**Background**

Builders of pick-and-place handling units need a small pneumatic angular gripper with two jaws. It picks up small parts from trays and fixtures where there is little room to either side. The user makes the fingers and screws them to the jaws. About 800 grippers are needed a year.

**Goals**

- Close with 0.6 N m, both jaws together, at 6 bar.
- Carry a part of 0.15 kg, gripped from outside up to 30 mm from the axes the jaws turn about.
- Open each jaw at least 12° from parallel, and close it at least 4° past parallel.
- Open or close in 0.05 s or less.
- If the air fails at standstill, keep hold of a 30 g part gripped from outside.
- Allow every seal to be changed with jaws and fingers left in place.

**Constraints**

- Air: filtered, 4 to 8 bar, from the machine's 5/2 valve. Two M5 fittings, both on the same narrow side.
- Body: at most 17 mm thick, without switches, and 36 mm wide. Open jaws may reach 48 mm overall. Height with jaws, without fingers: at most 66 mm.
- Mass: at most 70 g without fingers, fittings and switches.
- Bracket: two M3 screws 22 mm apart pass through the thickness near the base. Two 3 mm dowels, 15 mm apart, sit 7.5 mm above the screws. Some stations use a single M5 screw into a narrow side instead.
- Fingers: two M3 screws per jaw, 7.5 mm apart.
- Sensing: two flush inductive switches, M4 × 0.5, report the open and closed ends.
- Environment: indoors, dry and clean.

# The design

## What the grip asks of the piston

The rating of 0.6 N m gives each jaw 0.3 N m, or 10 N at 30 mm. With a friction coefficient of 0.2, two fingers hold 2 × 0.2 × 10 = 4 N. A 0.15 kg part weighs 1.5 N, so (4 − 1.5) / 0.15 = 17 m/s² is left for lifting. The brief gives no acceleration; the buyer must name it.

The pivots stand 12 mm each side of the middle, and a central rod works both jaws. The lever is therefore 12 mm, and the rod must pull 0.6 / 0.012 = 50 N plus friction. I give each jaw 15° of opening and 5° past parallel. The stroke is 12 × (tan 15° + tan 5°) = 4.27 mm.

The strength case is 8 bar. An off-centre part can also put the whole closing moment on one jaw.

## Three choices that fix the layout

| Choice | Option | At the brief's limits | Result |
|---|---|---|---|
| Rod to jaws | One cross pin in two forks | 0.08 mm of fork play gives 0.2 mm at 30 mm | Chosen |
| | A link to each jaw | Two more links and pins; a second such joint doubles the play | Rejected |
| | Wedge between the arms | Pushes one way only; a spring must do the return | Rejected |
| Grip without air | Tension spring beside the cylinder | Uses metal that is there anyway | Chosen |
| | Compression spring over the piston | Six turns of 0.8 mm wire add about 5 mm of height and 5 g | Fits, but takes most of the slack |
| | Check valve in the line | Holds only until a seal leaks | Rejected |
| Bore | 11 mm | 49.6 N at 6 bar; the spring makes up the rest | Chosen |
| | 12 mm | 60 N, but about 0.25 mm of wall to the spring's well unless the body grows; the spring already supplies the difference | Rejected |

The body becomes 15 × 32 × 41 mm. Its 11 mm bore leaves 2 mm of wall on each broad side. A 7.6 mm slot across the top takes the jaws between 3.7 mm cheeks.

## Air and spring share the closing

Air above the piston closes the jaws. The area is π/4 × (11² − 3.96²) = 82.7 mm², so 6 bar gives 49.6 N and 0.595 N m.

The spring hangs between a screw low in the body and a pin in one jaw's arm. With the jaws parallel it pulls about 28 N at a lever of 7.3 mm, or 0.20 N m. Fully closed it gives 22 N × 7.4 mm = 0.16 N m. The total is then 0.76 N m before friction.

Opening works against the spring. At 4 bar the piston pushes 95 mm² × 0.4 MPa = 38 N. Fully open, the spring takes about 23 N of that and leaves 15 N for friction.

The spring has 20 close-wound coils of 1 mm wire and is 5 mm across. Its loops bear an estimated 1,100 MPa when open, about half the wire's strength. Closing takes them down to about 590 MPa, so their fatigue life has to be worked out before release.

## Two forks on one pin

Each jaw's inner arm is slit into two leaves around the rod head. The long leaf ends in a fork on the 2 mm drive pin. The short leaf leaves room for the other jaw's fork. One jaw shape therefore serves both sides.

At 8 bar with the jaws parallel, the closing moment is 66 N × 12 mm + 0.20 N m = 1.0 N m. The spring acts on one jaw directly, so the other takes its half through its fork alone: 0.5 N m / 12 mm, or about 41.5 N. The contact pressure is 0.418 × √(41.5 × 210,000 / (1.6 × 1)) = 980 MPa, or 1,380 MPa if that jaw takes everything. Aluminium forks would then see about 980 MPa, about twice their yield, and would bed in. The jaws are steel with hardened forks, which also suits inductive switches.

The arm is weakest in bending where it is scooped out for the spring. One leaf there is 2.05 × 3.35 mm. With the whole load on one jaw it bears 83 × 7.8 / 3.83 = 170 MPa. Quenched and tempered 42CrMo4 endures roughly 450 MPa in bending.

## Stops, seals and air paths

The piston's lower boss stops on the end cap and its upper boss on the guide bush. The bosses keep the 1.1 mm air drillings at least partly open at both ends of travel. Both M5 ports lie on one narrow face, 10 mm apart. The M5 fixing thread is in the opposite face.

The bush screws in from the base and traps the rod seal above it. Cap, piston and bush all come out downward, so the jaws can stay on.

## Pieces for 800 a year

At this volume no piece justifies a mould or die. All are cut from bar except the spring.

| Piece | Count | Material | Process | What it asks of the shape |
|---|---|---|---|---|
| Housing | 1 | Aluminium 7075-T6 | Milled, hard anodised, bore honed | Bore open to the base |
| Jaw | 2 | 42CrMo4 | Milled, fork induction hardened, phosphated | Fork open at its end |
| Pivot pin | 2 | 100Cr6 | Turned, flat milled, hardened, ground | One plain diameter |
| Piston rod | 1 | Stainless 303 | Turned, head milled, seal track ground | Head cut from a round |
| Piston | 1 | Aluminium 7075-T6 | Turned, hard anodised | Driver slot in the end |
| Guide bush | 1 | Phosphor bronze | Turned | Cone, thread and bore in one chucking |
| End cap | 1 | Aluminium 6061-T6 | Turned, anodised | Blind thread for pulling |
| Grip spring | 1 | Spring steel | Coiled, stress relieved | A loop at each end |
| Anchor screw | 1 | 11SMnPb30 | Turned, socket broached | Plain shank beyond the thread |

Bought parts are two M3 × 3 set screws, the 2 × 7 and 1.5 × 6.8 mm needle rollers, a DIN 472 ring 12 × 1, and O-rings 8 × 1.5, 4 × 1.5 and 9 × 1.

## Hooking a spring nobody can stretch by hand

1. Press the hook pin into one jaw, through the spring's upper loop. Lower both into the tilted housing and fit the pivot pin and set screw.
2. Press the drive pin into the rod. Lower the rod beside the first fork and set it upright into it, then slide in the second jaw and pin it.
3. From the base, fit the rod seal, bush and piston.
4. With no cap in place the jaws close about 20° past parallel and the spring goes slack. Hold its lower loop through the bore in the base, watch it through the side window, and run in the anchor screw.
5. Push in the cap. It lifts the piston and tensions the spring. Fit the retaining ring.

For service, take out the ring, draw the cap with an M3 screw, then unscrew the piston and bush.

## Check against the brief

| Target | Verdict |
|---|---|
| 0.6 N m at 6 bar | To be tested: 0.76 N m before friction at the closed end |
| 0.15 kg at 30 mm | To be tested with the rating: 4 N of hold against 1.5 N; at 4 bar, 3.7 N before friction |
| 12° open, 4° past parallel | Met: 15° and 5° |
| 0.05 s | To be tested: 4.27 / 150 = 0.03 s at 150 mm/s, set by throttles in the lines |
| 30 g without air | To be tested: about 0.6 N of hold against 0.3 N, after an estimated 6 N of seal drag |
| Seals changed with jaws in place | Met: all three from the base |
| 4 to 8 bar | To be tested: opening at 4 bar has 15 N left for friction |
| Two M5 fittings on one side | Met: 10 mm apart, for fittings narrower than that |
| Body 17 × 36 mm | Met: 15 × 32 mm |
| 48 mm over open jaws | Met: 42.8 mm |
| 66 mm high | Met: 59.9 mm, at the closed end |
| 70 g | Met: 56 g is the design figure; the pieces add up to about 61 g |
| Bracket, dowels, M5 screw, finger screws | Met: screws 22 mm apart, dowels 15 mm apart and 7.5 mm higher, 5 mm of M5 thread, finger holes 7.5 mm apart |
| Two M4 × 0.5 switches | Threads met, switching to be tested |
| Indoors, dry and clean | Met, for clean surroundings only |

Trade-offs I accept, except where marked open:

- **Rating.** Air alone gives 0.595 N m before friction, so the rating depends on the spring. Friction may take 0.16 N m; if it takes more, spring or bore must grow.
- **Stops.** They are metal on metal without cushions. The machine must have a one-way throttle in each line. Open: the brief lists none, so the buyer must confirm them.
- **Closed switch.** Steel covers an estimated third of its face with the jaws closed and an eighth with them parallel. That is a small difference to switch on. Open: if the chosen switch can't tell the two apart, its thread or the arm's lower edge must move.
- **Switch room.** The switches stand out of one broad face, so a close row of grippers has no room for them.
- **Openings.** The jaw slot and the 5.8 mm window have no cover, so chips and dust can get in.
- **Thin wall.** Only 0.7 mm separates the cylinder from the spring's well. At 8 bar its hoop stress is 0.8 × 5.5 / 0.7 = 6 MPa, against a yield of about 500 MPa.
- **Hook pin.** Its press fit is light, so the cheeks keep it in. It can float 0.4 mm each way.

design.py (build123d, millimetres) builds the pieces and their assembly, and ends with product, the parts list, where each made piece names the folder of its shop programs. Its other words: bodies: what moves as one, the first standing still; joins: how the copies of a body hold; joints: a tree, each at 0 in the pose drawn; flexible: thin and springy; stops: copies that meet at the end of a range; loops: pins that close a linkage; springs: their two ends; order: each copy with the way it comes from, and how far; show: about six seconds of the product at work; stands: false if it is held, hung or bolted down; mounted: what a wall, door or bench holds; along: threaded on before the wire is fixed; part_of: the larger machine; yearly: how many are made in a year; spec: the ratings, loads, sizes and flows of such a product; turn: leaves its place by turning; drives: what moves each axis; tools: tool points with their payload.

FILE: design.py
"""Slim pneumatic angular gripper, size 32.

A double-acting piston swings two forked jaws; a tension spring keeps a quarter of the grip without air.
X runs through the thickness, Y from jaw to jaw, Z from the base to the jaw tips.
"""
import math

from build123d import *


# ISO metric threads: major diameter, pitch, tap drill
M3, M3_PITCH, M3_CORE = 3, 0.5, 2.5
M5, M5_PITCH, M5_CORE = 5, 0.8, 4.2
M4, M8, FINE_PITCH = 4, 8, 0.5
M4_CORE, M8_CORE = M4 - FINE_PITCH, M8 - FINE_PITCH
M5_SINK = 5.3
DRILL_POINT = 140
EDGE = 0.3  # edge break
LEAD = 0.2  # lead-in of the small holes and pins
SEAL_LEAD = 30  # angle of the cones that O-rings pass

# Housing
BODY_T, BODY_W, BODY_H = 15, 32, 41
BEVEL = 2
SLOT_W, SLOT_FLOOR = 7.6, 31.5
PIVOT_D, PIVOT_Y, PIVOT_Z = 3, 12, 38
MOUNT_D, MOUNT_Y, MOUNT_Z = 3.2, 11, 5.5  # the gripper is bolted down here: ISO 273 fine clearance for M3
DOWEL_D, DOWEL_Y, DOWEL_Z = 3, 7.5, 13  # H7 for ISO 8734 dowels, in the right face
DOWEL_DEPTH, DOWEL_DRILL, DOWEL_DRILL_DEPTH = 3, 2.85, 3.6
SIDE_THREAD_Z = 24.3  # M5 fixing thread for a bracket
SIDE_THREAD_DEPTH, SIDE_DRILL_DEPTH = 5, 6.2  # the thread ends in solid metal and stops a screw short of the spring
WINDOW_D, WINDOW_Z, WINDOW_SINK = 5.8, 14, 6.5  # lays the spring's lower loop open to view
WINDOW_DEPTH = 5
ACCESS_D, ACCESS_Y, ACCESS_DEPTH = 6, -11.5, 15  # from the base, for the tool that holds that loop square
ANCHOR_Y, ANCHOR_Z = -10.1, 11.2  # the spring's anchor screw
ANCHOR_TAP_DEPTH, ANCHOR_DRILL_DEPTH = 5.5, 6.5  # from the left face
ANCHOR_SEAT_D, ANCHOR_DEPTH = 2.05, 11.8  # carries the screw's far end, which stops on the flat floor
WELL_D, WELL_LEAN, WELL_RUNOUT = 5.7, 11.3, 2.6  # the spring's well, ending under the anchor
PORT_ZS = (10.5, 20.5)  # M5 air ports to ISO 16030: opening, closing
PORT_THREAD, PORT_DEPTH = 5.5, 7.5
ORIFICE_D, ORIFICE_DROP, ORIFICE_L = 1.1, 1.5, 5.2  # from each port to its chamber, clear of the seals; starts under the port's axis
ORIFICE_SLANT = 90 - DRILL_POINT / 2  # downward, square to the cone of the port's floor
# In the left cheek: M4 x 0.5 for two flush inductive switches to IEC 60947-5-2, which sense the lower edges of the steel arms
SWITCH_YS, SWITCH_ZS = (-2.5, 4.5), (37.5, 34.8)  # jaws open, jaws closed; beside the hook pin's way, so that the cheek shuts it in

# Cylinder; all its running faces and seals are greased
BORE_D, BORE_ROOF, BORE_LEAD = 11, 15.9, 0.5  # honed to Ra 0.3 after anodising; ends below the spring's way
MOUTH_D, MOUTH_DEPTH = 12, 3.6
RING_GROOVE_D, RING_GROOVE_Z, RING_GROOVE_W = 12.5, 1, 1.1  # DIN 472 for a 12 bore
GLAND_THREAD_Z, GLAND_CONE_Z = 22, 22.8  # M8 x 0.5 for the bush, then the cone that seats it and leads the seal in
GLAND_D, GLAND_ROOF = 6.65, 26.1  # squeezes the rod seal 10%
ROD_HOLE_D = 4.5
FLARE_D, FLARE_Y, FLARE_DEPTH = 5, 0.6, 4  # lets the rod go in leaning like the well, past the near fork
RING_T, RING_BACK, RING_TIP, RING_GAP = 1, 1.7, 1.1, 3  # DIN 472 12 x 1
RING_LUG_D, RING_EYE_D, RING_LUG_ANGLE = 2.8, 1.5, 32
PISTON_SEAL, ROD_SEAL, CAP_SEAL = (8, 1.5), (4, 1.5), (9, 1)  # O-rings, bore x cord

# End cap, from its outer face
CAP_Z = RING_GROOVE_Z + RING_T  # the air presses cap and ring against the groove's outer flank
CAP_FLANGE_D, CAP_FLANGE_T = MOUTH_D - 0.15, MOUTH_DEPTH - CAP_Z - 0.15
CAP_D, CAP_L = BORE_D - 0.1, 5
CAP_GROOVE_D, CAP_GROOVE_Z, CAP_GROOVE_W = 9.4, 2.7, 1.4
PULL_THREAD, PULL_DRILL_DEPTH = 2.9, 3.7  # blind M3: a screw draws the cap out

# Guide bush, from its stop face
BUSH_BORE, BUSH_L, BUSH_THREAD_L = 4, 5.8, 3  # reamed H7; unscrews from the base and frees the rod seal
BUSH_NECK_D, BUSH_D = M8_CORE - 0.2, GLAND_D - 0.03  # below and above its cone

# Piston, from its lower stop face
PISTON_D, PISTON_L = BORE_D - 0.15, 7
BOSS_D, LOWER_BOSS, UPPER_BOSS = 6.5, 0.8, 2.6  # stops that leave the orifices open
SEAL_GROOVE_D, SEAL_GROOVE_Z, GROOVE_W = 8.3, 1.6, 2  # squeezes the piston seal 10%
DRIVER_SLOT, DRIVER_DEPTH = 1, 0.8  # in piston and bush

# Jaw, about its pivot: Y toward the middle of the gripper, Z toward the tip
JAW_W, BLADE_T = SLOT_W - 0.1, 4.5  # 0.07 of side play is left between the anodised cheeks
JAW_FACE = PIVOT_Y - BODY_W / 2  # flush with the narrow face when parallel
JAW_TIP, JAW_HEEL, ARM_TOP, ROOT_R = 21.7, -4.5, 2.3, 2.5
HEEL_Y, HEEL_RISE = -3, 25  # from here the underside rises toward the arm
FINGER_HOLE_D, FINGER_HOLE_ZS = 3.2, (10.5, 18)  # ISO 273 fine clearance for M3
SCREW_Z = 0.6
SCREW_THREAD, SCREW_DRILL_DEPTH = 3.8, 4.6
SLIT_W, SLIT_END = 3.4, 3  # parts the arm into two leaves; takes the rod head and the spring's loop
ARM_END, SHORT_END, ARM_BEVEL = 13, 10.3, 0.5  # the long leaf is the fork; the short one makes room for the other jaw's
PIN_D, PIN_L = 2, 7  # the drive pin: a needle roller
HOOK_D, HOOK_L = 1.5, 6.8  # the spring's pin: a DIN 5402 needle roller
PRESS = 0.01  # the rollers are pressed into reamed holes
PIN_HOLE_D, HOOK_HOLE_D = PIN_D - PRESS, HOOK_D - PRESS
FORK_W, FORK_ROOT = PIN_D + 0.08, 10.8  # its flanks are hardened to 54 HRC and greased
HOOK_Y, HOOK_Z = 7.4, -0.35  # as high in the arm as the spring's loop reaches
SCOOP_R, SCOOP_Y, SCOOP_Z = 3, 4.2, -4.05  # clears the spring's coils
OPEN, CLOSED = 15, -5  # each jaw from parallel
POSE = 10

# Pivot pin and set screw
AXLE_D, AXLE_L = PIVOT_D - 0.06, BODY_T - 0.4  # 0.035 of play is left in the anodised cheeks
FLAT_W, FLAT_AT = 3.3, 1  # the set screw's seat
AXLE_SLOT_DEPTH = 0.6  # a driver turns the flat toward the screw
SCREW_L, SCREW_KEY, SCREW_SOCKET, SCREW_TIP_D = 3, 1.5, 1.2, 2  # ISO 4026 M3 x 3

# Piston rod, from its shoulder
ROD_D, ROD_THREAD_L, RELIEF_D, RELIEF_W = BUSH_BORE - 0.04, 5.7, 2.3, 1.2
SHOULDER_D, ROD_LEAD = 3.4, 1.1  # a 14 degree cone that starts inside the seal's bore
HEAD_D, HEAD_H, HEAD_BEVEL = 5.2, 4, 0.6  # as turned
HEAD_T, HEAD_W, HEAD_NECK = SLIT_W - 0.2, 4, 1.4  # its flats, which run on down the shank

# Grip-keeping spring: close-wound from EN 10270-1 DH wire. It pulls 22 N with the jaws closed, 28 N parallel and 42 N open;
# its loops then bear 590 to 1120 MPa, half of the wire's strength at most
WIRE_D, SPRING_D, SPRING_COILS = 1, 5, 20
INITIAL_TENSION = 13.5  # N, wound in and counted in these forces
SPRING_FREE = SPRING_COILS * WIRE_D + 2 * (SPRING_D - WIRE_D)
HOOK_TWIST = -25

# Anchor screw, from its socket end
ANCHOR_D = 2  # its plain shank, which the loop goes round
ANCHOR_L, ANCHOR_THREAD, ANCHOR_TIP = ANCHOR_DEPTH - LEAD, 4.5, 0.5
ANCHOR_SOCKET, SOCKET_DRILL, SOCKET_DRILL_DEPTH = 1.6, 1.55, 2.2  # for the set screws' key


def drive_height(angle):
    """Height of the drive pin when the jaws stand open by that angle."""
    return PIVOT_Z + PIVOT_Y * math.tan(math.radians(angle))


def point_length(diameter):
    """Length of a drill's point."""
    return diameter / 2 / math.tan(math.radians(DRILL_POINT / 2))


def cone_length(wide, narrow):
    """Length of a seal's lead-in cone between two diameters."""
    return (wide - narrow) / 2 / math.tan(math.radians(SEAL_LEAD))


ROD_PIN_Z = round(drive_height(CLOSED) - (CAP_Z + CAP_L + PISTON_L), 2)  # closed, the piston rests on the cap
HEAD_Z = ROD_PIN_Z - HEAD_H / 2
ROD_Z = drive_height(POSE) - ROD_PIN_Z
PISTON_Z = ROD_Z - PISTON_L
BUSH_Z = round(drive_height(OPEN) - ROD_PIN_Z, 2)  # open, it rests on the bush
BUSH_CONE_Z = GLAND_CONE_Z + cone_length(M8_CORE, BUSH_NECK_D) - BUSH_Z
ORIFICE_Y = BODY_W / 2 - PORT_DEPTH - point_length(M5_CORE - 2 * ORIFICE_DROP)
ORIFICE_WAY = Vector(0, -1, 0).rotate(Axis.X, ORIFICE_SLANT)
WELL_WAY = Vector(0, 0, 1).rotate(Axis.X, -WELL_LEAN)
WELL_MOUTH_Y = ANCHOR_Y + (SLOT_FLOOR - ANCHOR_Z) * math.tan(math.radians(WELL_LEAN))
SWITCHES = list(zip(SWITCH_YS, SWITCH_ZS))

NEAR_JAW = Pos(0, -PIVOT_Y, PIVOT_Z) * Rot(POSE, 0, 0)
FAR_JAW = Rot(0, 0, 180) * NEAR_JAW
ANCHOR = Vector(0, ANCHOR_Y, ANCHOR_Z)
HOOK_PIN = (NEAR_JAW * Pos(0, HOOK_Y, HOOK_Z)).position
PULL = (HOOK_PIN - ANCHOR).normalized()
SPRING_FOOT = ANCHOR - PULL * (ANCHOR_D + WIRE_D) / 2
SPRING_HEAD = HOOK_PIN + PULL * (HOOK_D + WIRE_D) / 2
SPRING_L = (SPRING_HEAD - SPRING_FOOT).length

ON_BASE = (Align.CENTER, Align.CENTER, Align.MIN)


def blind_hole(diameter, depth):
    """A drilled hole with its point, at the current locations."""
    Hole(diameter / 2, depth)
    with Locations(Pos(0, 0, -depth) * Rot(180, 0, 0)):
        Cone(diameter / 2, 0, point_length(diameter), align=ON_BASE, mode=Mode.SUBTRACT)


def sunk_hole(diameter, depth, sink=None):
    """A hole with a 90 degree lead-in, at the current locations."""
    CounterSinkHole(diameter / 2, (sink or diameter + 2 * LEAD) / 2, depth, 90)


def pair(face, y, z):
    """Two places on a broad face, one each side of the middle."""
    return [Plane((face.origin.X, side * y, z), z_dir=face.z_dir) for side in (-1, 1)]


def rims(part, radius):
    """The circular edges of that radius, from the lowest up."""
    return part.edges().filter_by(GeomType.CIRCLE).filter_by(lambda e: abs(e.radius - radius) < 1e-4).sort_by(Axis.Z)


def make_housing():
    right, left = Plane.YZ.offset(BODY_T / 2), Plane.ZY.offset(BODY_T / 2)
    near, far = Plane.XZ.offset(BODY_W / 2), Plane.ZX.offset(BODY_W / 2)
    with BuildPart() as housing:
        with BuildSketch(Plane.YZ) as outline:
            Rectangle(BODY_W, BODY_H, align=(Align.CENTER, Align.MIN))
            chamfer(outline.vertices().group_by(Axis.Y)[-1], BEVEL)
            chamfer(outline.vertices().group_by(Axis.Y)[0], EDGE)
        extrude(amount=BODY_T / 2, both=True)
        chamfer(housing.faces().filter_by(Axis.X).edges(), EDGE)

        # Jaw slot, its edges broken along the top and on both narrow faces
        with Locations((0, 0, SLOT_FLOOR)):
            Box(SLOT_W, BODY_W, BODY_H, align=ON_BASE, mode=Mode.SUBTRACT)
        with BuildSketch(Plane.XZ):
            with Locations((0, BODY_H - EDGE)):
                Trapezoid(SLOT_W + 2 * EDGE, EDGE, 45, rotation=180, align=(Align.CENTER, Align.MAX))
        extrude(amount=BODY_W / 2, both=True, mode=Mode.SUBTRACT)
        for side in (-1, 1):
            with BuildSketch(Plane.XZ.offset(side * (BODY_W / 2 - EDGE))):
                with Locations((0, SLOT_FLOOR)):
                    Rectangle(SLOT_W, BODY_H, align=(Align.CENTER, Align.MIN))
            with BuildSketch(Plane.XZ.offset(side * BODY_W / 2)):
                with Locations((0, SLOT_FLOOR - EDGE)):
                    Rectangle(SLOT_W + 2 * EDGE, BODY_H, align=(Align.CENTER, Align.MIN))
            loft(mode=Mode.SUBTRACT)

        # Broad faces: pivots and mounting holes; dowel holes on the right; switch threads and the spring's anchor on the left
        for face in (right, left):
            with Locations(*pair(face, PIVOT_Y, PIVOT_Z)):
                sunk_hole(PIVOT_D, BODY_T / 2)
            with Locations(*pair(face, MOUNT_Y, MOUNT_Z)):
                sunk_hole(MOUNT_D, BODY_T / 2)
        with Locations(*pair(right, DOWEL_Y, DOWEL_Z)):
            blind_hole(DOWEL_DRILL, DOWEL_DRILL_DEPTH)
            sunk_hole(DOWEL_D, DOWEL_DEPTH)
        with Locations(*[Plane((-BODY_T / 2, y, z), z_dir=left.z_dir) for y, z in SWITCHES]):
            sunk_hole(M4, BODY_T / 2)
        with Locations(Plane((-BODY_T / 2, ANCHOR_Y, ANCHOR_Z), z_dir=left.z_dir)):
            Hole(ANCHOR_SEAT_D / 2, ANCHOR_DEPTH)
            sunk_hole(M3, ANCHOR_TAP_DEPTH)

        # Spring well, from the slot's floor down past the anchor, and the bore that meets it from the base
        well = (SLOT_FLOOR + 1 - ANCHOR_Z) / WELL_WAY.Z
        with Locations(Plane(ANCHOR + WELL_WAY * well, z_dir=WELL_WAY)):
            blind_hole(WELL_D, well + WELL_RUNOUT)
        with Locations(Pos(0, WELL_MOUTH_Y, SLOT_FLOOR) * Rot(180, 0, 0)):
            Cone(WELL_D / 2 + EDGE, 0, WELL_D / 2 + EDGE, align=ON_BASE, mode=Mode.SUBTRACT)
        with Locations(Pos(0, ACCESS_Y, 0) * Rot(180, 0, 0)):
            blind_hole(ACCESS_D, ACCESS_DEPTH)
            sunk_hole(ACCESS_D, ACCESS_DEPTH / 2, ACCESS_D + 2 * EDGE)

        # Near face: fixing thread and window
        with Locations(near * Pos(0, SIDE_THREAD_Z)):
            blind_hole(M5_CORE, SIDE_DRILL_DEPTH)
            sunk_hole(M5, SIDE_THREAD_DEPTH, M5_SINK)
        with Locations(near * Pos(0, WINDOW_Z)):
            blind_hole(WINDOW_D, WINDOW_DEPTH)
            sunk_hole(WINDOW_D, WINDOW_DEPTH / 2, WINDOW_SINK)

        # Far face: air ports and their orifices
        with Locations(*[far * Pos(z, 0) for z in PORT_ZS]):
            blind_hole(M5_CORE, PORT_DEPTH)
            sunk_hole(M5, PORT_THREAD, M5_SINK)
        with Locations(*[Plane((0, ORIFICE_Y, z - ORIFICE_DROP), z_dir=-ORIFICE_WAY) for z in PORT_ZS]):
            Hole(ORIFICE_D / 2, ORIFICE_L)

        # Cylinder: mouth, ring groove, bore, the bush's thread and cone, gland and rod hole
        lead = BORE_LEAD * math.tan(math.radians(SEAL_LEAD))
        with BuildSketch(Plane.XZ):
            Polygon((0, 0), (MOUTH_D / 2 + EDGE, 0), (MOUTH_D / 2, EDGE), (MOUTH_D / 2, MOUTH_DEPTH),
                    (BORE_D / 2 + lead, MOUTH_DEPTH), (BORE_D / 2, MOUTH_DEPTH + BORE_LEAD), (BORE_D / 2, BORE_ROOF),
                    (M8 / 2 + LEAD, BORE_ROOF), (M8 / 2, BORE_ROOF + LEAD), (M8 / 2, GLAND_THREAD_Z), (M8_CORE / 2, GLAND_THREAD_Z),
                    (M8_CORE / 2, GLAND_CONE_Z), (GLAND_D / 2, GLAND_CONE_Z + cone_length(M8_CORE, GLAND_D)), (GLAND_D / 2, GLAND_ROOF),
                    (ROD_HOLE_D / 2, GLAND_ROOF), (ROD_HOLE_D / 2, SLOT_FLOOR), (0, SLOT_FLOOR), align=None)
            with Locations((0, RING_GROOVE_Z)):
                Rectangle(RING_GROOVE_D / 2, RING_GROOVE_W, align=Align.MIN)
        revolve(axis=Axis.Z, mode=Mode.SUBTRACT)
        with Locations((0, FLARE_Y, SLOT_FLOOR)):
            sunk_hole(FLARE_D, FLARE_DEPTH)
    return housing.part


def make_jaw():
    inner, rise = JAW_FACE + BLADE_T, (SCOOP_Y - HEEL_Y) * math.tan(math.radians(HEEL_RISE))
    outer_face = Plane.XZ.offset(-JAW_FACE)
    with BuildPart() as jaw:
        with BuildSketch(Plane.YZ) as outline:
            Polygon((JAW_FACE, JAW_HEEL), (HEEL_Y, JAW_HEEL), (SCOOP_Y, JAW_HEEL + rise), (SCOOP_Y, -ARM_TOP), (ARM_END - ARM_BEVEL, -ARM_TOP),
                    (ARM_END, ARM_BEVEL - ARM_TOP), (ARM_END, ARM_TOP), (inner, ARM_TOP), (inner, JAW_TIP), (JAW_FACE, JAW_TIP), align=None)
            fillet(outline.vertices().sort_by_distance((inner, ARM_TOP))[0], ROOT_R)
            chamfer(outline.vertices().group_by(Axis.Y)[-1], EDGE)
            with Locations((SCOOP_Y, SCOOP_Z)):
                Circle(SCOOP_R, mode=Mode.SUBTRACT)
        extrude(amount=JAW_W / 2, both=True)
        chamfer(jaw.faces().filter_by(Axis.X).edges(), EDGE)

        # Pivot and spring pin
        for side in (-1, 1):
            with Locations(Plane((side * JAW_W / 2, 0, 0), z_dir=(side, 0, 0))):
                sunk_hole(PIVOT_D, JAW_W / 2)
        with Locations(Plane((JAW_W / 2, HOOK_Y, HOOK_Z), z_dir=(1, 0, 0))):
            sunk_hole(HOOK_HOLE_D, JAW_W)

        # Slit through the arm; one leaf is cut short, the other forked
        with BuildSketch():
            with Locations((0, ARM_END)):
                SlotOverall(2 * (ARM_END - SLIT_END), SLIT_W, rotation=90)
        extrude(amount=-JAW_HEEL, both=True, mode=Mode.SUBTRACT)
        with Locations((0, SHORT_END, 0)):
            Box(JAW_W, ARM_END, -2 * JAW_HEEL, align=(Align.MIN, Align.MIN, Align.CENTER), mode=Mode.SUBTRACT)
        with BuildSketch(Plane.YZ):
            with Locations((ARM_END, 0)):
                SlotOverall(2 * (ARM_END - FORK_ROOT), FORK_W)
                Trapezoid(FORK_W + 2 * LEAD, LEAD, 45, rotation=90, align=(Align.CENTER, Align.MIN))
        extrude(amount=-JAW_W / 2, mode=Mode.SUBTRACT)

        # Finger holes and set screw
        with Locations(*[outer_face * Pos(0, z) for z in FINGER_HOLE_ZS]):
            Hole(FINGER_HOLE_D / 2, BLADE_T + 1)
        with Locations(outer_face * Pos(0, SCREW_Z)):
            blind_hole(M3_CORE, SCREW_DRILL_DEPTH)
            Hole(M3 / 2, SCREW_THREAD)
    return jaw.part


def make_pivot_pin():
    with BuildPart() as pin:
        Cylinder(AXLE_D / 2, AXLE_L)
        chamfer(rims(pin, AXLE_D / 2), EDGE)
        with Locations((0, -FLAT_AT, 0)):
            Box(AXLE_D, AXLE_D, FLAT_W, align=(Align.CENTER, Align.MAX, Align.CENTER), mode=Mode.SUBTRACT)
        with Locations((0, 0, AXLE_L / 2)):
            Box(AXLE_D, DRIVER_SLOT, 2 * AXLE_SLOT_DEPTH, mode=Mode.SUBTRACT)
    return pin.part


def make_piston_rod():
    flank = (M3 - RELIEF_D) / 2
    with BuildPart() as rod:
        with BuildSketch(Plane.XZ):
            Polygon((0, -ROD_THREAD_L), (RELIEF_D / 2, -ROD_THREAD_L), (M3 / 2, flank - ROD_THREAD_L), (M3 / 2, -RELIEF_W),
                    (RELIEF_D / 2, -RELIEF_W), (RELIEF_D / 2, 0), (SHOULDER_D / 2, 0), (ROD_D / 2, ROD_LEAD), (ROD_D / 2, HEAD_Z),
                    (HEAD_D / 2, HEAD_Z), (HEAD_D / 2, HEAD_Z + HEAD_H), (0, HEAD_Z + HEAD_H), align=None)
        revolve(axis=Axis.Z)
        chamfer(rims(rod, HEAD_D / 2)[-1], HEAD_BEVEL)
        with BuildSketch(Plane.XY.offset(HEAD_Z - HEAD_NECK)):
            Circle(HEAD_D)
            Rectangle(HEAD_T, HEAD_W, mode=Mode.SUBTRACT)
        extrude(amount=HEAD_NECK + HEAD_H, mode=Mode.SUBTRACT)
        with Locations(Plane((HEAD_T / 2, 0, ROD_PIN_Z), z_dir=(1, 0, 0))):
            sunk_hole(PIN_HOLE_D, HEAD_T)
    return rod.part


def make_piston():
    with BuildPart() as piston:
        Cylinder(BOSS_D / 2, PISTON_L, align=ON_BASE)
        with Locations((0, 0, LOWER_BOSS)):
            Cylinder(PISTON_D / 2, PISTON_L - LOWER_BOSS - UPPER_BOSS, align=ON_BASE)
        chamfer(rims(piston, PISTON_D / 2), EDGE)
        with BuildSketch(Plane.XZ):
            with Locations((SEAL_GROOVE_D / 2, SEAL_GROOVE_Z)):
                Rectangle(PISTON_D / 2, GROOVE_W, align=Align.MIN)
        revolve(axis=Axis.Z, mode=Mode.SUBTRACT)
        Hole(M3 / 2)
        Box(BOSS_D, DRIVER_SLOT, DRIVER_DEPTH, align=ON_BASE, mode=Mode.SUBTRACT)
    return piston.part


def make_guide_bush():
    flank = (M8 - BUSH_NECK_D) / 2
    with BuildPart() as bush:
        with BuildSketch(Plane.XZ):
            Polygon((BUSH_BORE / 2, 0), (BUSH_NECK_D / 2, 0), (M8 / 2, flank), (M8 / 2, BUSH_THREAD_L), (BUSH_NECK_D / 2, BUSH_THREAD_L + flank),
                    (BUSH_NECK_D / 2, BUSH_CONE_Z), (BUSH_D / 2, BUSH_CONE_Z + cone_length(BUSH_NECK_D, BUSH_D)), (BUSH_D / 2, BUSH_L),
                    (BUSH_BORE / 2, BUSH_L), align=None)
        revolve(axis=Axis.Z)
        chamfer(rims(bush, BUSH_BORE / 2), EDGE)
        Box(M8, DRIVER_SLOT, DRIVER_DEPTH, align=ON_BASE, mode=Mode.SUBTRACT)
    return bush.part


def make_end_cap():
    with BuildPart() as cap:
        Cylinder(CAP_FLANGE_D / 2, CAP_FLANGE_T, align=ON_BASE)
        Cylinder(CAP_D / 2, CAP_L, align=ON_BASE)
        chamfer(rims(cap, CAP_D / 2)[-1], EDGE)
        with BuildSketch(Plane.XZ):
            with Locations((CAP_GROOVE_D / 2, CAP_GROOVE_Z)):
                Rectangle(CAP_D / 2, CAP_GROOVE_W, align=Align.MIN)
        revolve(axis=Axis.Z, mode=Mode.SUBTRACT)
        with Locations(Rot(180, 0, 0)):
            blind_hole(M3_CORE, PULL_DRILL_DEPTH)
            sunk_hole(M3, PULL_THREAD)
    return cap.part


def make_grip_spring():
    mean = SPRING_D - WIRE_D
    with BuildPart() as spring:
        with BuildSketch(Plane.XY.offset(mean - WIRE_D / 2)):
            Circle(SPRING_D / 2)
            Circle(SPRING_D / 2 - WIRE_D, mode=Mode.SUBTRACT)
        extrude(amount=SPRING_L - 2 * mean + WIRE_D)
        for end, way in ((0, 1), (SPRING_L, -1)):
            with BuildLine(Plane.XZ) as hook:
                bow = CenterArc((0, end + way * mean / 2), mean / 2, 0, -way * 190)
                Line(bow @ 1, bow @ 1 + bow % 1 * mean / 2)
            with BuildSketch(Plane(hook.line @ 0, x_dir=(1, 0, 0), z_dir=hook.line % 0)):
                Circle(WIRE_D / 2)
            sweep(path=hook.line)
        Box(2 * SPRING_D, 2 * SPRING_D, SPRING_L, align=ON_BASE, mode=Mode.INTERSECT)
    return spring.part


def make_anchor_screw():
    flank = (M3 - ANCHOR_D) / 2
    with BuildPart() as screw:
        with BuildSketch(Plane.XZ):
            Polygon((0, -ANCHOR_L), (ANCHOR_D / 2 - ANCHOR_TIP, -ANCHOR_L), (ANCHOR_D / 2, ANCHOR_TIP - ANCHOR_L),
                    (ANCHOR_D / 2, -ANCHOR_THREAD), (M3 / 2, flank - ANCHOR_THREAD), (M3 / 2, -EDGE), (M3 / 2 - EDGE, 0), (0, 0), align=None)
        revolve(axis=Axis.Z)
        blind_hole(SOCKET_DRILL, SOCKET_DRILL_DEPTH)
        with BuildSketch():
            RegularPolygon(SCREW_KEY / 2, 6, major_radius=False)
        extrude(amount=-ANCHOR_SOCKET, mode=Mode.SUBTRACT)
    return screw.part


def make_needle_roller(diameter, length):
    with BuildPart() as pin:
        Cylinder(diameter / 2, length)
        chamfer(rims(pin, diameter / 2), LEAD)
    return pin.part


def make_set_screw():
    with BuildPart() as screw:
        Cylinder(M3 / 2, SCREW_L, align=(Align.CENTER, Align.CENTER, Align.MAX))
        chamfer(rims(screw, M3 / 2)[0], (M3 - SCREW_TIP_D) / 2)
        with BuildSketch():
            RegularPolygon(SCREW_KEY / 2, 6, major_radius=False)
        extrude(amount=-SCREW_SOCKET, mode=Mode.SUBTRACT)
    return screw.part


def make_retaining_ring():
    outer = RING_GROOVE_D / 2
    with BuildPart() as ring:
        with BuildSketch():
            Circle(outer)
            with Locations((0, (RING_BACK - RING_TIP) / 2)):
                Circle(outer - (RING_BACK + RING_TIP) / 2, mode=Mode.SUBTRACT)
            Rectangle(RING_GAP, outer, align=(Align.CENTER, Align.MIN), mode=Mode.SUBTRACT)
            with PolarLocations(MOUTH_D / 2 - RING_LUG_D / 2, 2, 90 - RING_LUG_ANGLE, 4 * RING_LUG_ANGLE):
                Circle(RING_LUG_D / 2)
                Circle(RING_EYE_D / 2, mode=Mode.SUBTRACT)
        extrude(amount=RING_T)
    return ring.part


def make_o_ring(bore, cord):
    with BuildPart() as ring:
        Torus((bore + cord) / 2, cord / 2)
    return ring.part


if __name__ == "__main__":
    jaw, pivot_pin, set_screw = make_jaw(), make_pivot_pin(), make_set_screw()
    across = Rot(0, 90, 0)
    screw_seat = Pos(0, -FLAT_AT - SCREW_L, SCREW_Z) * Rot(90, 0, 0)
    assembly = Compound(children=[
        Location() * make_housing(),  # Housing-1
        Pos(0, 0, (BUSH_Z + BUSH_L + GLAND_ROOF) / 2) * make_o_ring(*ROD_SEAL),  # Rod seal-1
        Pos(0, 0, BUSH_Z) * make_guide_bush(),  # Guide bush-1
        Pos(0, 0, ROD_Z) * make_piston_rod(),  # Piston rod-1
        Pos(0, 0, drive_height(POSE)) * across * make_needle_roller(PIN_D, PIN_L),  # Drive pin-1
        Pos(0, 0, PISTON_Z) * make_piston(),  # Piston-1
        Pos(0, 0, PISTON_Z + SEAL_GROOVE_Z + GROOVE_W / 2) * make_o_ring(*PISTON_SEAL),  # Piston seal-1
        Pos(0, 0, CAP_Z) * make_end_cap(),  # End cap-1
        Pos(0, 0, CAP_Z + CAP_GROOVE_Z + CAP_GROOVE_W / 2) * make_o_ring(*CAP_SEAL),  # Cap seal-1
        Pos(0, 0, RING_GROOVE_Z) * make_retaining_ring(),  # Retaining ring-1
        *[place * jaw for place in (NEAR_JAW, FAR_JAW)],  # Jaw
        NEAR_JAW * Rot(0, -90, 0) * pivot_pin,  # Pivot pin-1
        FAR_JAW * Rot(0, 90, 0) * pivot_pin,  # Pivot pin-2
        *[place * screw_seat * set_screw for place in (NEAR_JAW, FAR_JAW)],  # Set screw
        NEAR_JAW * Pos(0, HOOK_Y, HOOK_Z) * across * make_needle_roller(HOOK_D, HOOK_L),  # Hook pin-1
        Plane(SPRING_FOOT, x_dir=(1, 0, 0), z_dir=PULL).location * Rot(0, 0, 90 + HOOK_TWIST) * make_grip_spring(),  # Grip spring-1
        Pos(LEAD - BODY_T / 2, ANCHOR_Y, ANCHOR_Z) * Rot(0, -90, 0) * make_anchor_screw(),  # Anchor screw-1
    ])


def on_jaw(place, y, z):
    """A point of a jaw, in the gripper's frame."""
    return list((place * Pos(0, y, z)).position)


def along_jaw(place, y, z):
    """A direction of a jaw, in the gripper's frame."""
    return list(Vector(on_jaw(place, y, z)) - place.position)


# Every joint counts toward closing
OPENED, SHUT = (drive_height(POSE) - drive_height(angle) for angle in (OPEN, CLOSED))
SWING = [POSE - OPEN, POSE - CLOSED]
PULL_AREA = math.pi / 4 * (BORE_D ** 2 - ROD_D ** 2)
NOMINAL_BAR, HIGHEST_BAR = 6, 8
CLOSING_MOMENT = 600  # N mm, the rating of both jaws together; air gives 595 and the spring 200, friction leaves 610 to 690
UP, DOWN, LEFT, RIGHT = [0, 0, 1], [0, 0, -1], [-1, 0, 0], [1, 0, 0]
ROD_SWING = [0, 3.25, (GLAND_ROOF + SLOT_FLOOR - FLARE_DEPTH) / 2]  # about here the rod turns, so that its pin runs along the fork
ROLLER = {"material": "bearing steel 100Cr6", "finish": "steel"}

product = {
    "name": "Pneumatic angular gripper, size 32",
    "yearly": 800,
    "part_of": "pick-and-place handling unit",
    "stands": False,
    "mounted": ["Housing-1"],
    "pieces": {
        "Housing": {"folder": "housing", "material": "aluminium 7075-T6", "finish": "#a9a88f anodised aluminium",
                    "threads": [{"male": False, "d": M3, "pitch": M3_PITCH, "from": [-BODY_T / 2, ANCHOR_Y, ANCHOR_Z],
                                 "to": [ANCHOR_TAP_DEPTH - BODY_T / 2, ANCHOR_Y, ANCHOR_Z]},
                                {"male": False, "d": M8, "pitch": FINE_PITCH, "from": [0, 0, BORE_ROOF], "to": [0, 0, GLAND_THREAD_Z]}]},
        "Jaw": {"folder": "jaw", "material": "alloy steel 42CrMo4", "finish": "#646155 phosphated steel"},
        "Pivot pin": {"folder": "pivot_pin", "material": "bearing steel 100Cr6", "finish": "steel"},
        "Piston rod": {"folder": "piston_rod", "material": "stainless steel 303", "finish": "stainless steel",
                       "threads": [{"male": True, "d": M3, "pitch": M3_PITCH, "from": [0, 0, -RELIEF_W], "to": [0, 0, -ROD_THREAD_L]}]},
        "Piston": {"folder": "piston", "material": "aluminium 7075-T6", "finish": "#77776c anodised aluminium",
                   "threads": [{"male": False, "d": M3, "pitch": M3_PITCH, "from": [0, 0, PISTON_L], "to": [0, 0, 0]}]},
        "Guide bush": {"folder": "guide_bush", "material": "phosphor bronze", "finish": "bronze",
                       "threads": [{"male": True, "d": M8, "pitch": FINE_PITCH, "from": [0, 0, 0], "to": [0, 0, BUSH_THREAD_L]}]},
        "End cap": {"folder": "end_cap", "material": "aluminium 6061-T6", "finish": "anodised aluminium"},
        "Grip spring": {"folder": "grip_spring", "material": "spring steel", "finish": "#5d6062 phosphated steel"},
        "Anchor screw": {"folder": "anchor_screw", "material": "free-cutting steel 11SMnPb30", "finish": "blackened steel",
                         "threads": [{"male": True, "d": M3, "pitch": M3_PITCH, "from": [0, 0, 0], "to": [0, 0, -ANCHOR_THREAD]}]},
        "Set screw": {"bought": f"ISO4026 M{M3}x{SCREW_L}", "finish": "blackened steel"},
        "Drive pin": {"bought": f"hardened needle roller {PIN_D} x {PIN_L}", **ROLLER},
        "Hook pin": {"bought": f"hardened needle roller {HOOK_D} x {HOOK_L}", **ROLLER},
        "Retaining ring": {"bought": f"internal retaining ring (circlip) DIN 472 {MOUTH_D} x {RING_T}", "material": "spring steel",
                           "finish": "blackened steel", "flexible": True},
        "Piston seal": {"bought": "ORING {}x{}".format(*PISTON_SEAL), "material": "rubber NBR"},
        "Rod seal": {"bought": "ORING {}x{}".format(*ROD_SEAL), "material": "rubber NBR"},
        "Cap seal": {"bought": "ORING {}x{}".format(*CAP_SEAL), "material": "rubber NBR"},
    },
    "bodies": {
        "housing": ["Housing-1"],
        "piston": ["Piston-1", "Piston seal-1", "Piston rod-1", "Drive pin-1"],
        "near jaw": ["Jaw-1", "Pivot pin-1", "Set screw-1", "Hook pin-1"],
        "far jaw": ["Jaw-2", "Pivot pin-2", "Set screw-2"],
    },
    "joins": [
        ["Drive pin-1", "Piston rod-1", "press"],
        ["Hook pin-1", "Jaw-1", "press"],
        ["Guide bush-1", "Housing-1", "glue"],  # weak threadlocker, dry on the thread; 1 N m against the cone
        ["Piston-1", "Piston rod-1", "glue"],  # medium threadlocker, which also seals the thread; 0.2 N m against the shoulder
        ["Set screw-1", "Jaw-1", "glue"],  # medium threadlocker, 0.5 N m
        ["Set screw-2", "Jaw-2", "glue"],
        ["Anchor screw-1", "Housing-1", "glue"],  # medium threadlocker, 0.1 N m against the floor of its seat
    ],
    "joints": [
        {"name": "stroke", "type": "slide", "on": "housing", "moves": "piston", "at": [0, 0, BORE_ROOF], "axis": DOWN, "range": [OPENED, SHUT]},
        {"name": "near swing", "type": "hinge", "on": "housing", "moves": "near jaw", "at": on_jaw(NEAR_JAW, 0, 0), "axis": LEFT, "range": SWING},
        {"name": "far swing", "type": "hinge", "on": "housing", "moves": "far jaw", "at": on_jaw(FAR_JAW, 0, 0), "axis": RIGHT, "range": SWING},
    ],
    "loops": [
        {"between": [body, "piston"], "type": "slot", "at": [0, 0, drive_height(POSE)], "axis": RIGHT, "along": along_jaw(place, 1, 0)}
        for body, place in (("near jaw", NEAR_JAW), ("far jaw", FAR_JAW))
    ],
    "stops": [
        {"joint": "stroke", "at": SHUT, "between": ["Piston-1", "End cap-1"]},
        {"joint": "stroke", "at": OPENED, "between": ["Piston-1", "Guide bush-1"]},
    ],
    "springs": [{"copy": "Grip spring-1", "from": ["housing", list(SPRING_FOOT)], "to": ["near jaw", list(SPRING_HEAD)]}],
    # Supply: air at 4 to 8 bar from the machine's 5/2 valve; the lower port opens, the upper one closes.
    # The machine's one-way throttles, one in each line, meter the exhaust and set a stroke to about 0.03 s.
    # The gripper has no electrics of its own: the two switches, where the machine wants them, are wired to its inputs.
    "drives": [{"joint": "stroke", "by": ["Housing-1", "Piston-1"], "rated": round(PULL_AREA * NOMINAL_BAR / 10, 1),
                "peak": round(PULL_AREA * HIGHEST_BAR / 10, 1), "speed": 150}],
    "tools": [{"on": "Jaw-1", "at": on_jaw(NEAR_JAW, JAW_FACE + BLADE_T, FINGER_HOLE_ZS[1]), "payload_kg": 0.15}],
    # Bore, rod and O-rings get seal grease; forks, pins, cheeks and the spring's loops get a sliding grease
    "order": [
        {"put": ["Housing-1"]},  # in a fixture that tilts it until the well stands plumb
        {"group": "near jaw", "steps": [
            {"put": ["Jaw-1"]},
            {"put": ["Grip spring-1"], "from": list(-PULL), "travel": 10},
            {"put": ["Hook pin-1"], "from": RIGHT, "travel": 10}]},
        {"put": ["@near jaw"], "from": list(WELL_WAY), "travel": 35},  # the slack spring hangs straight into its well
        {"put": ["Pivot pin-1"], "from": LEFT, "travel": 18},
        {"put": ["Set screw-1"], "from": along_jaw(NEAR_JAW, -1, 0), "travel": 6},
        {"group": "rod", "steps": [
            {"put": ["Piston rod-1"]},
            {"put": ["Drive pin-1"], "from": RIGHT, "travel": 10}]},
        # The rod goes through the empty gland beside the near fork, and is set upright into it
        {"put": ["@rod"], "turn": {"at": ROD_SWING, "axis": LEFT, "angle": WELL_LEAN}, "from": list(WELL_WAY), "travel": 35},
        {"put": ["Jaw-2"], "from": along_jaw(FAR_JAW, -1, 0), "travel": 20},
        {"put": ["Pivot pin-2"], "from": LEFT, "travel": 18},
        {"put": ["Set screw-2"], "from": along_jaw(FAR_JAW, -1, 0), "travel": 6},
        {"put": ["Rod seal-1"], "from": DOWN, "travel": 30},  # over the rod's cone
        {"put": ["Guide bush-1"], "from": DOWN, "travel": 30},  # with a hollow driver
        {"group": "piston", "steps": [
            {"put": ["Piston-1"]},
            {"put": ["Piston seal-1"], "from": DOWN, "travel": 8}]},
        {"put": ["@piston"], "from": DOWN, "travel": 22},
        {"put": ["Anchor screw-1"], "from": LEFT, "travel": 15},
        {"group": "cap", "steps": [
            {"put": ["End cap-1"]},
            {"put": ["Cap seal-1"], "from": UP, "travel": 6}]},
        {"put": ["@cap"], "from": DOWN, "travel": 12},  # lifts the piston, and so tensions the spring
        {"put": ["Retaining ring-1"], "from": DOWN, "travel": 6},
    ],
    "show": [
        {"move": {"stroke": OPENED}, "seconds": 0.6},
        {"move": {"stroke": SHUT}, "seconds": 1.4},
        {"move": {"stroke": OPENED}, "seconds": 1.2},
        {"move": {"stroke": SHUT}, "seconds": 1.4},
        {"move": {"stroke": 0}, "seconds": 1.2},
    ],
    "spec": {
        "grams": 56,
        "ip": 30,
        "size": [BODY_T, None, None],
        "mates": [["Housing-1", "M5"], ["Housing-1", f"M{M4}x{FINE_PITCH}"], ["Housing-1", f"holes {2 * MOUNT_Y}"]],
        "flows": [{"of": "air", "bar": HIGHEST_BAR, "in": [0, BODY_W / 2 - 1, z], "out": out, "bore": ORIFICE_D}
                  for z, out in zip(PORT_ZS, ([0, BOSS_D / 2 + 1, CAP_Z + CAP_L + 0.5], [0, BOSS_D / 2 + 1, BORE_ROOF - 0.5]))],
        "work": [{"drive": "stroke", "by": "fluid", "out": "far swing", "travel": OPEN - CLOSED, "newtons": CLOSING_MOMENT,
                  "rated": round(PULL_AREA * NOMINAL_BAR / 10, 1)}],
        "loads": [{"in": "Housing-1", "bar": HIGHEST_BAR},
                  *[{"on": copy, "newtons": 25, "way": along_jaw(place, -1, 0), "at": on_jaw(place, JAW_FACE + BLADE_T, FINGER_HOLE_ZS[1])}
                    for copy, place in (("Jaw-1", NEAR_JAW), ("Jaw-2", FAR_JAW))]],
    },
}
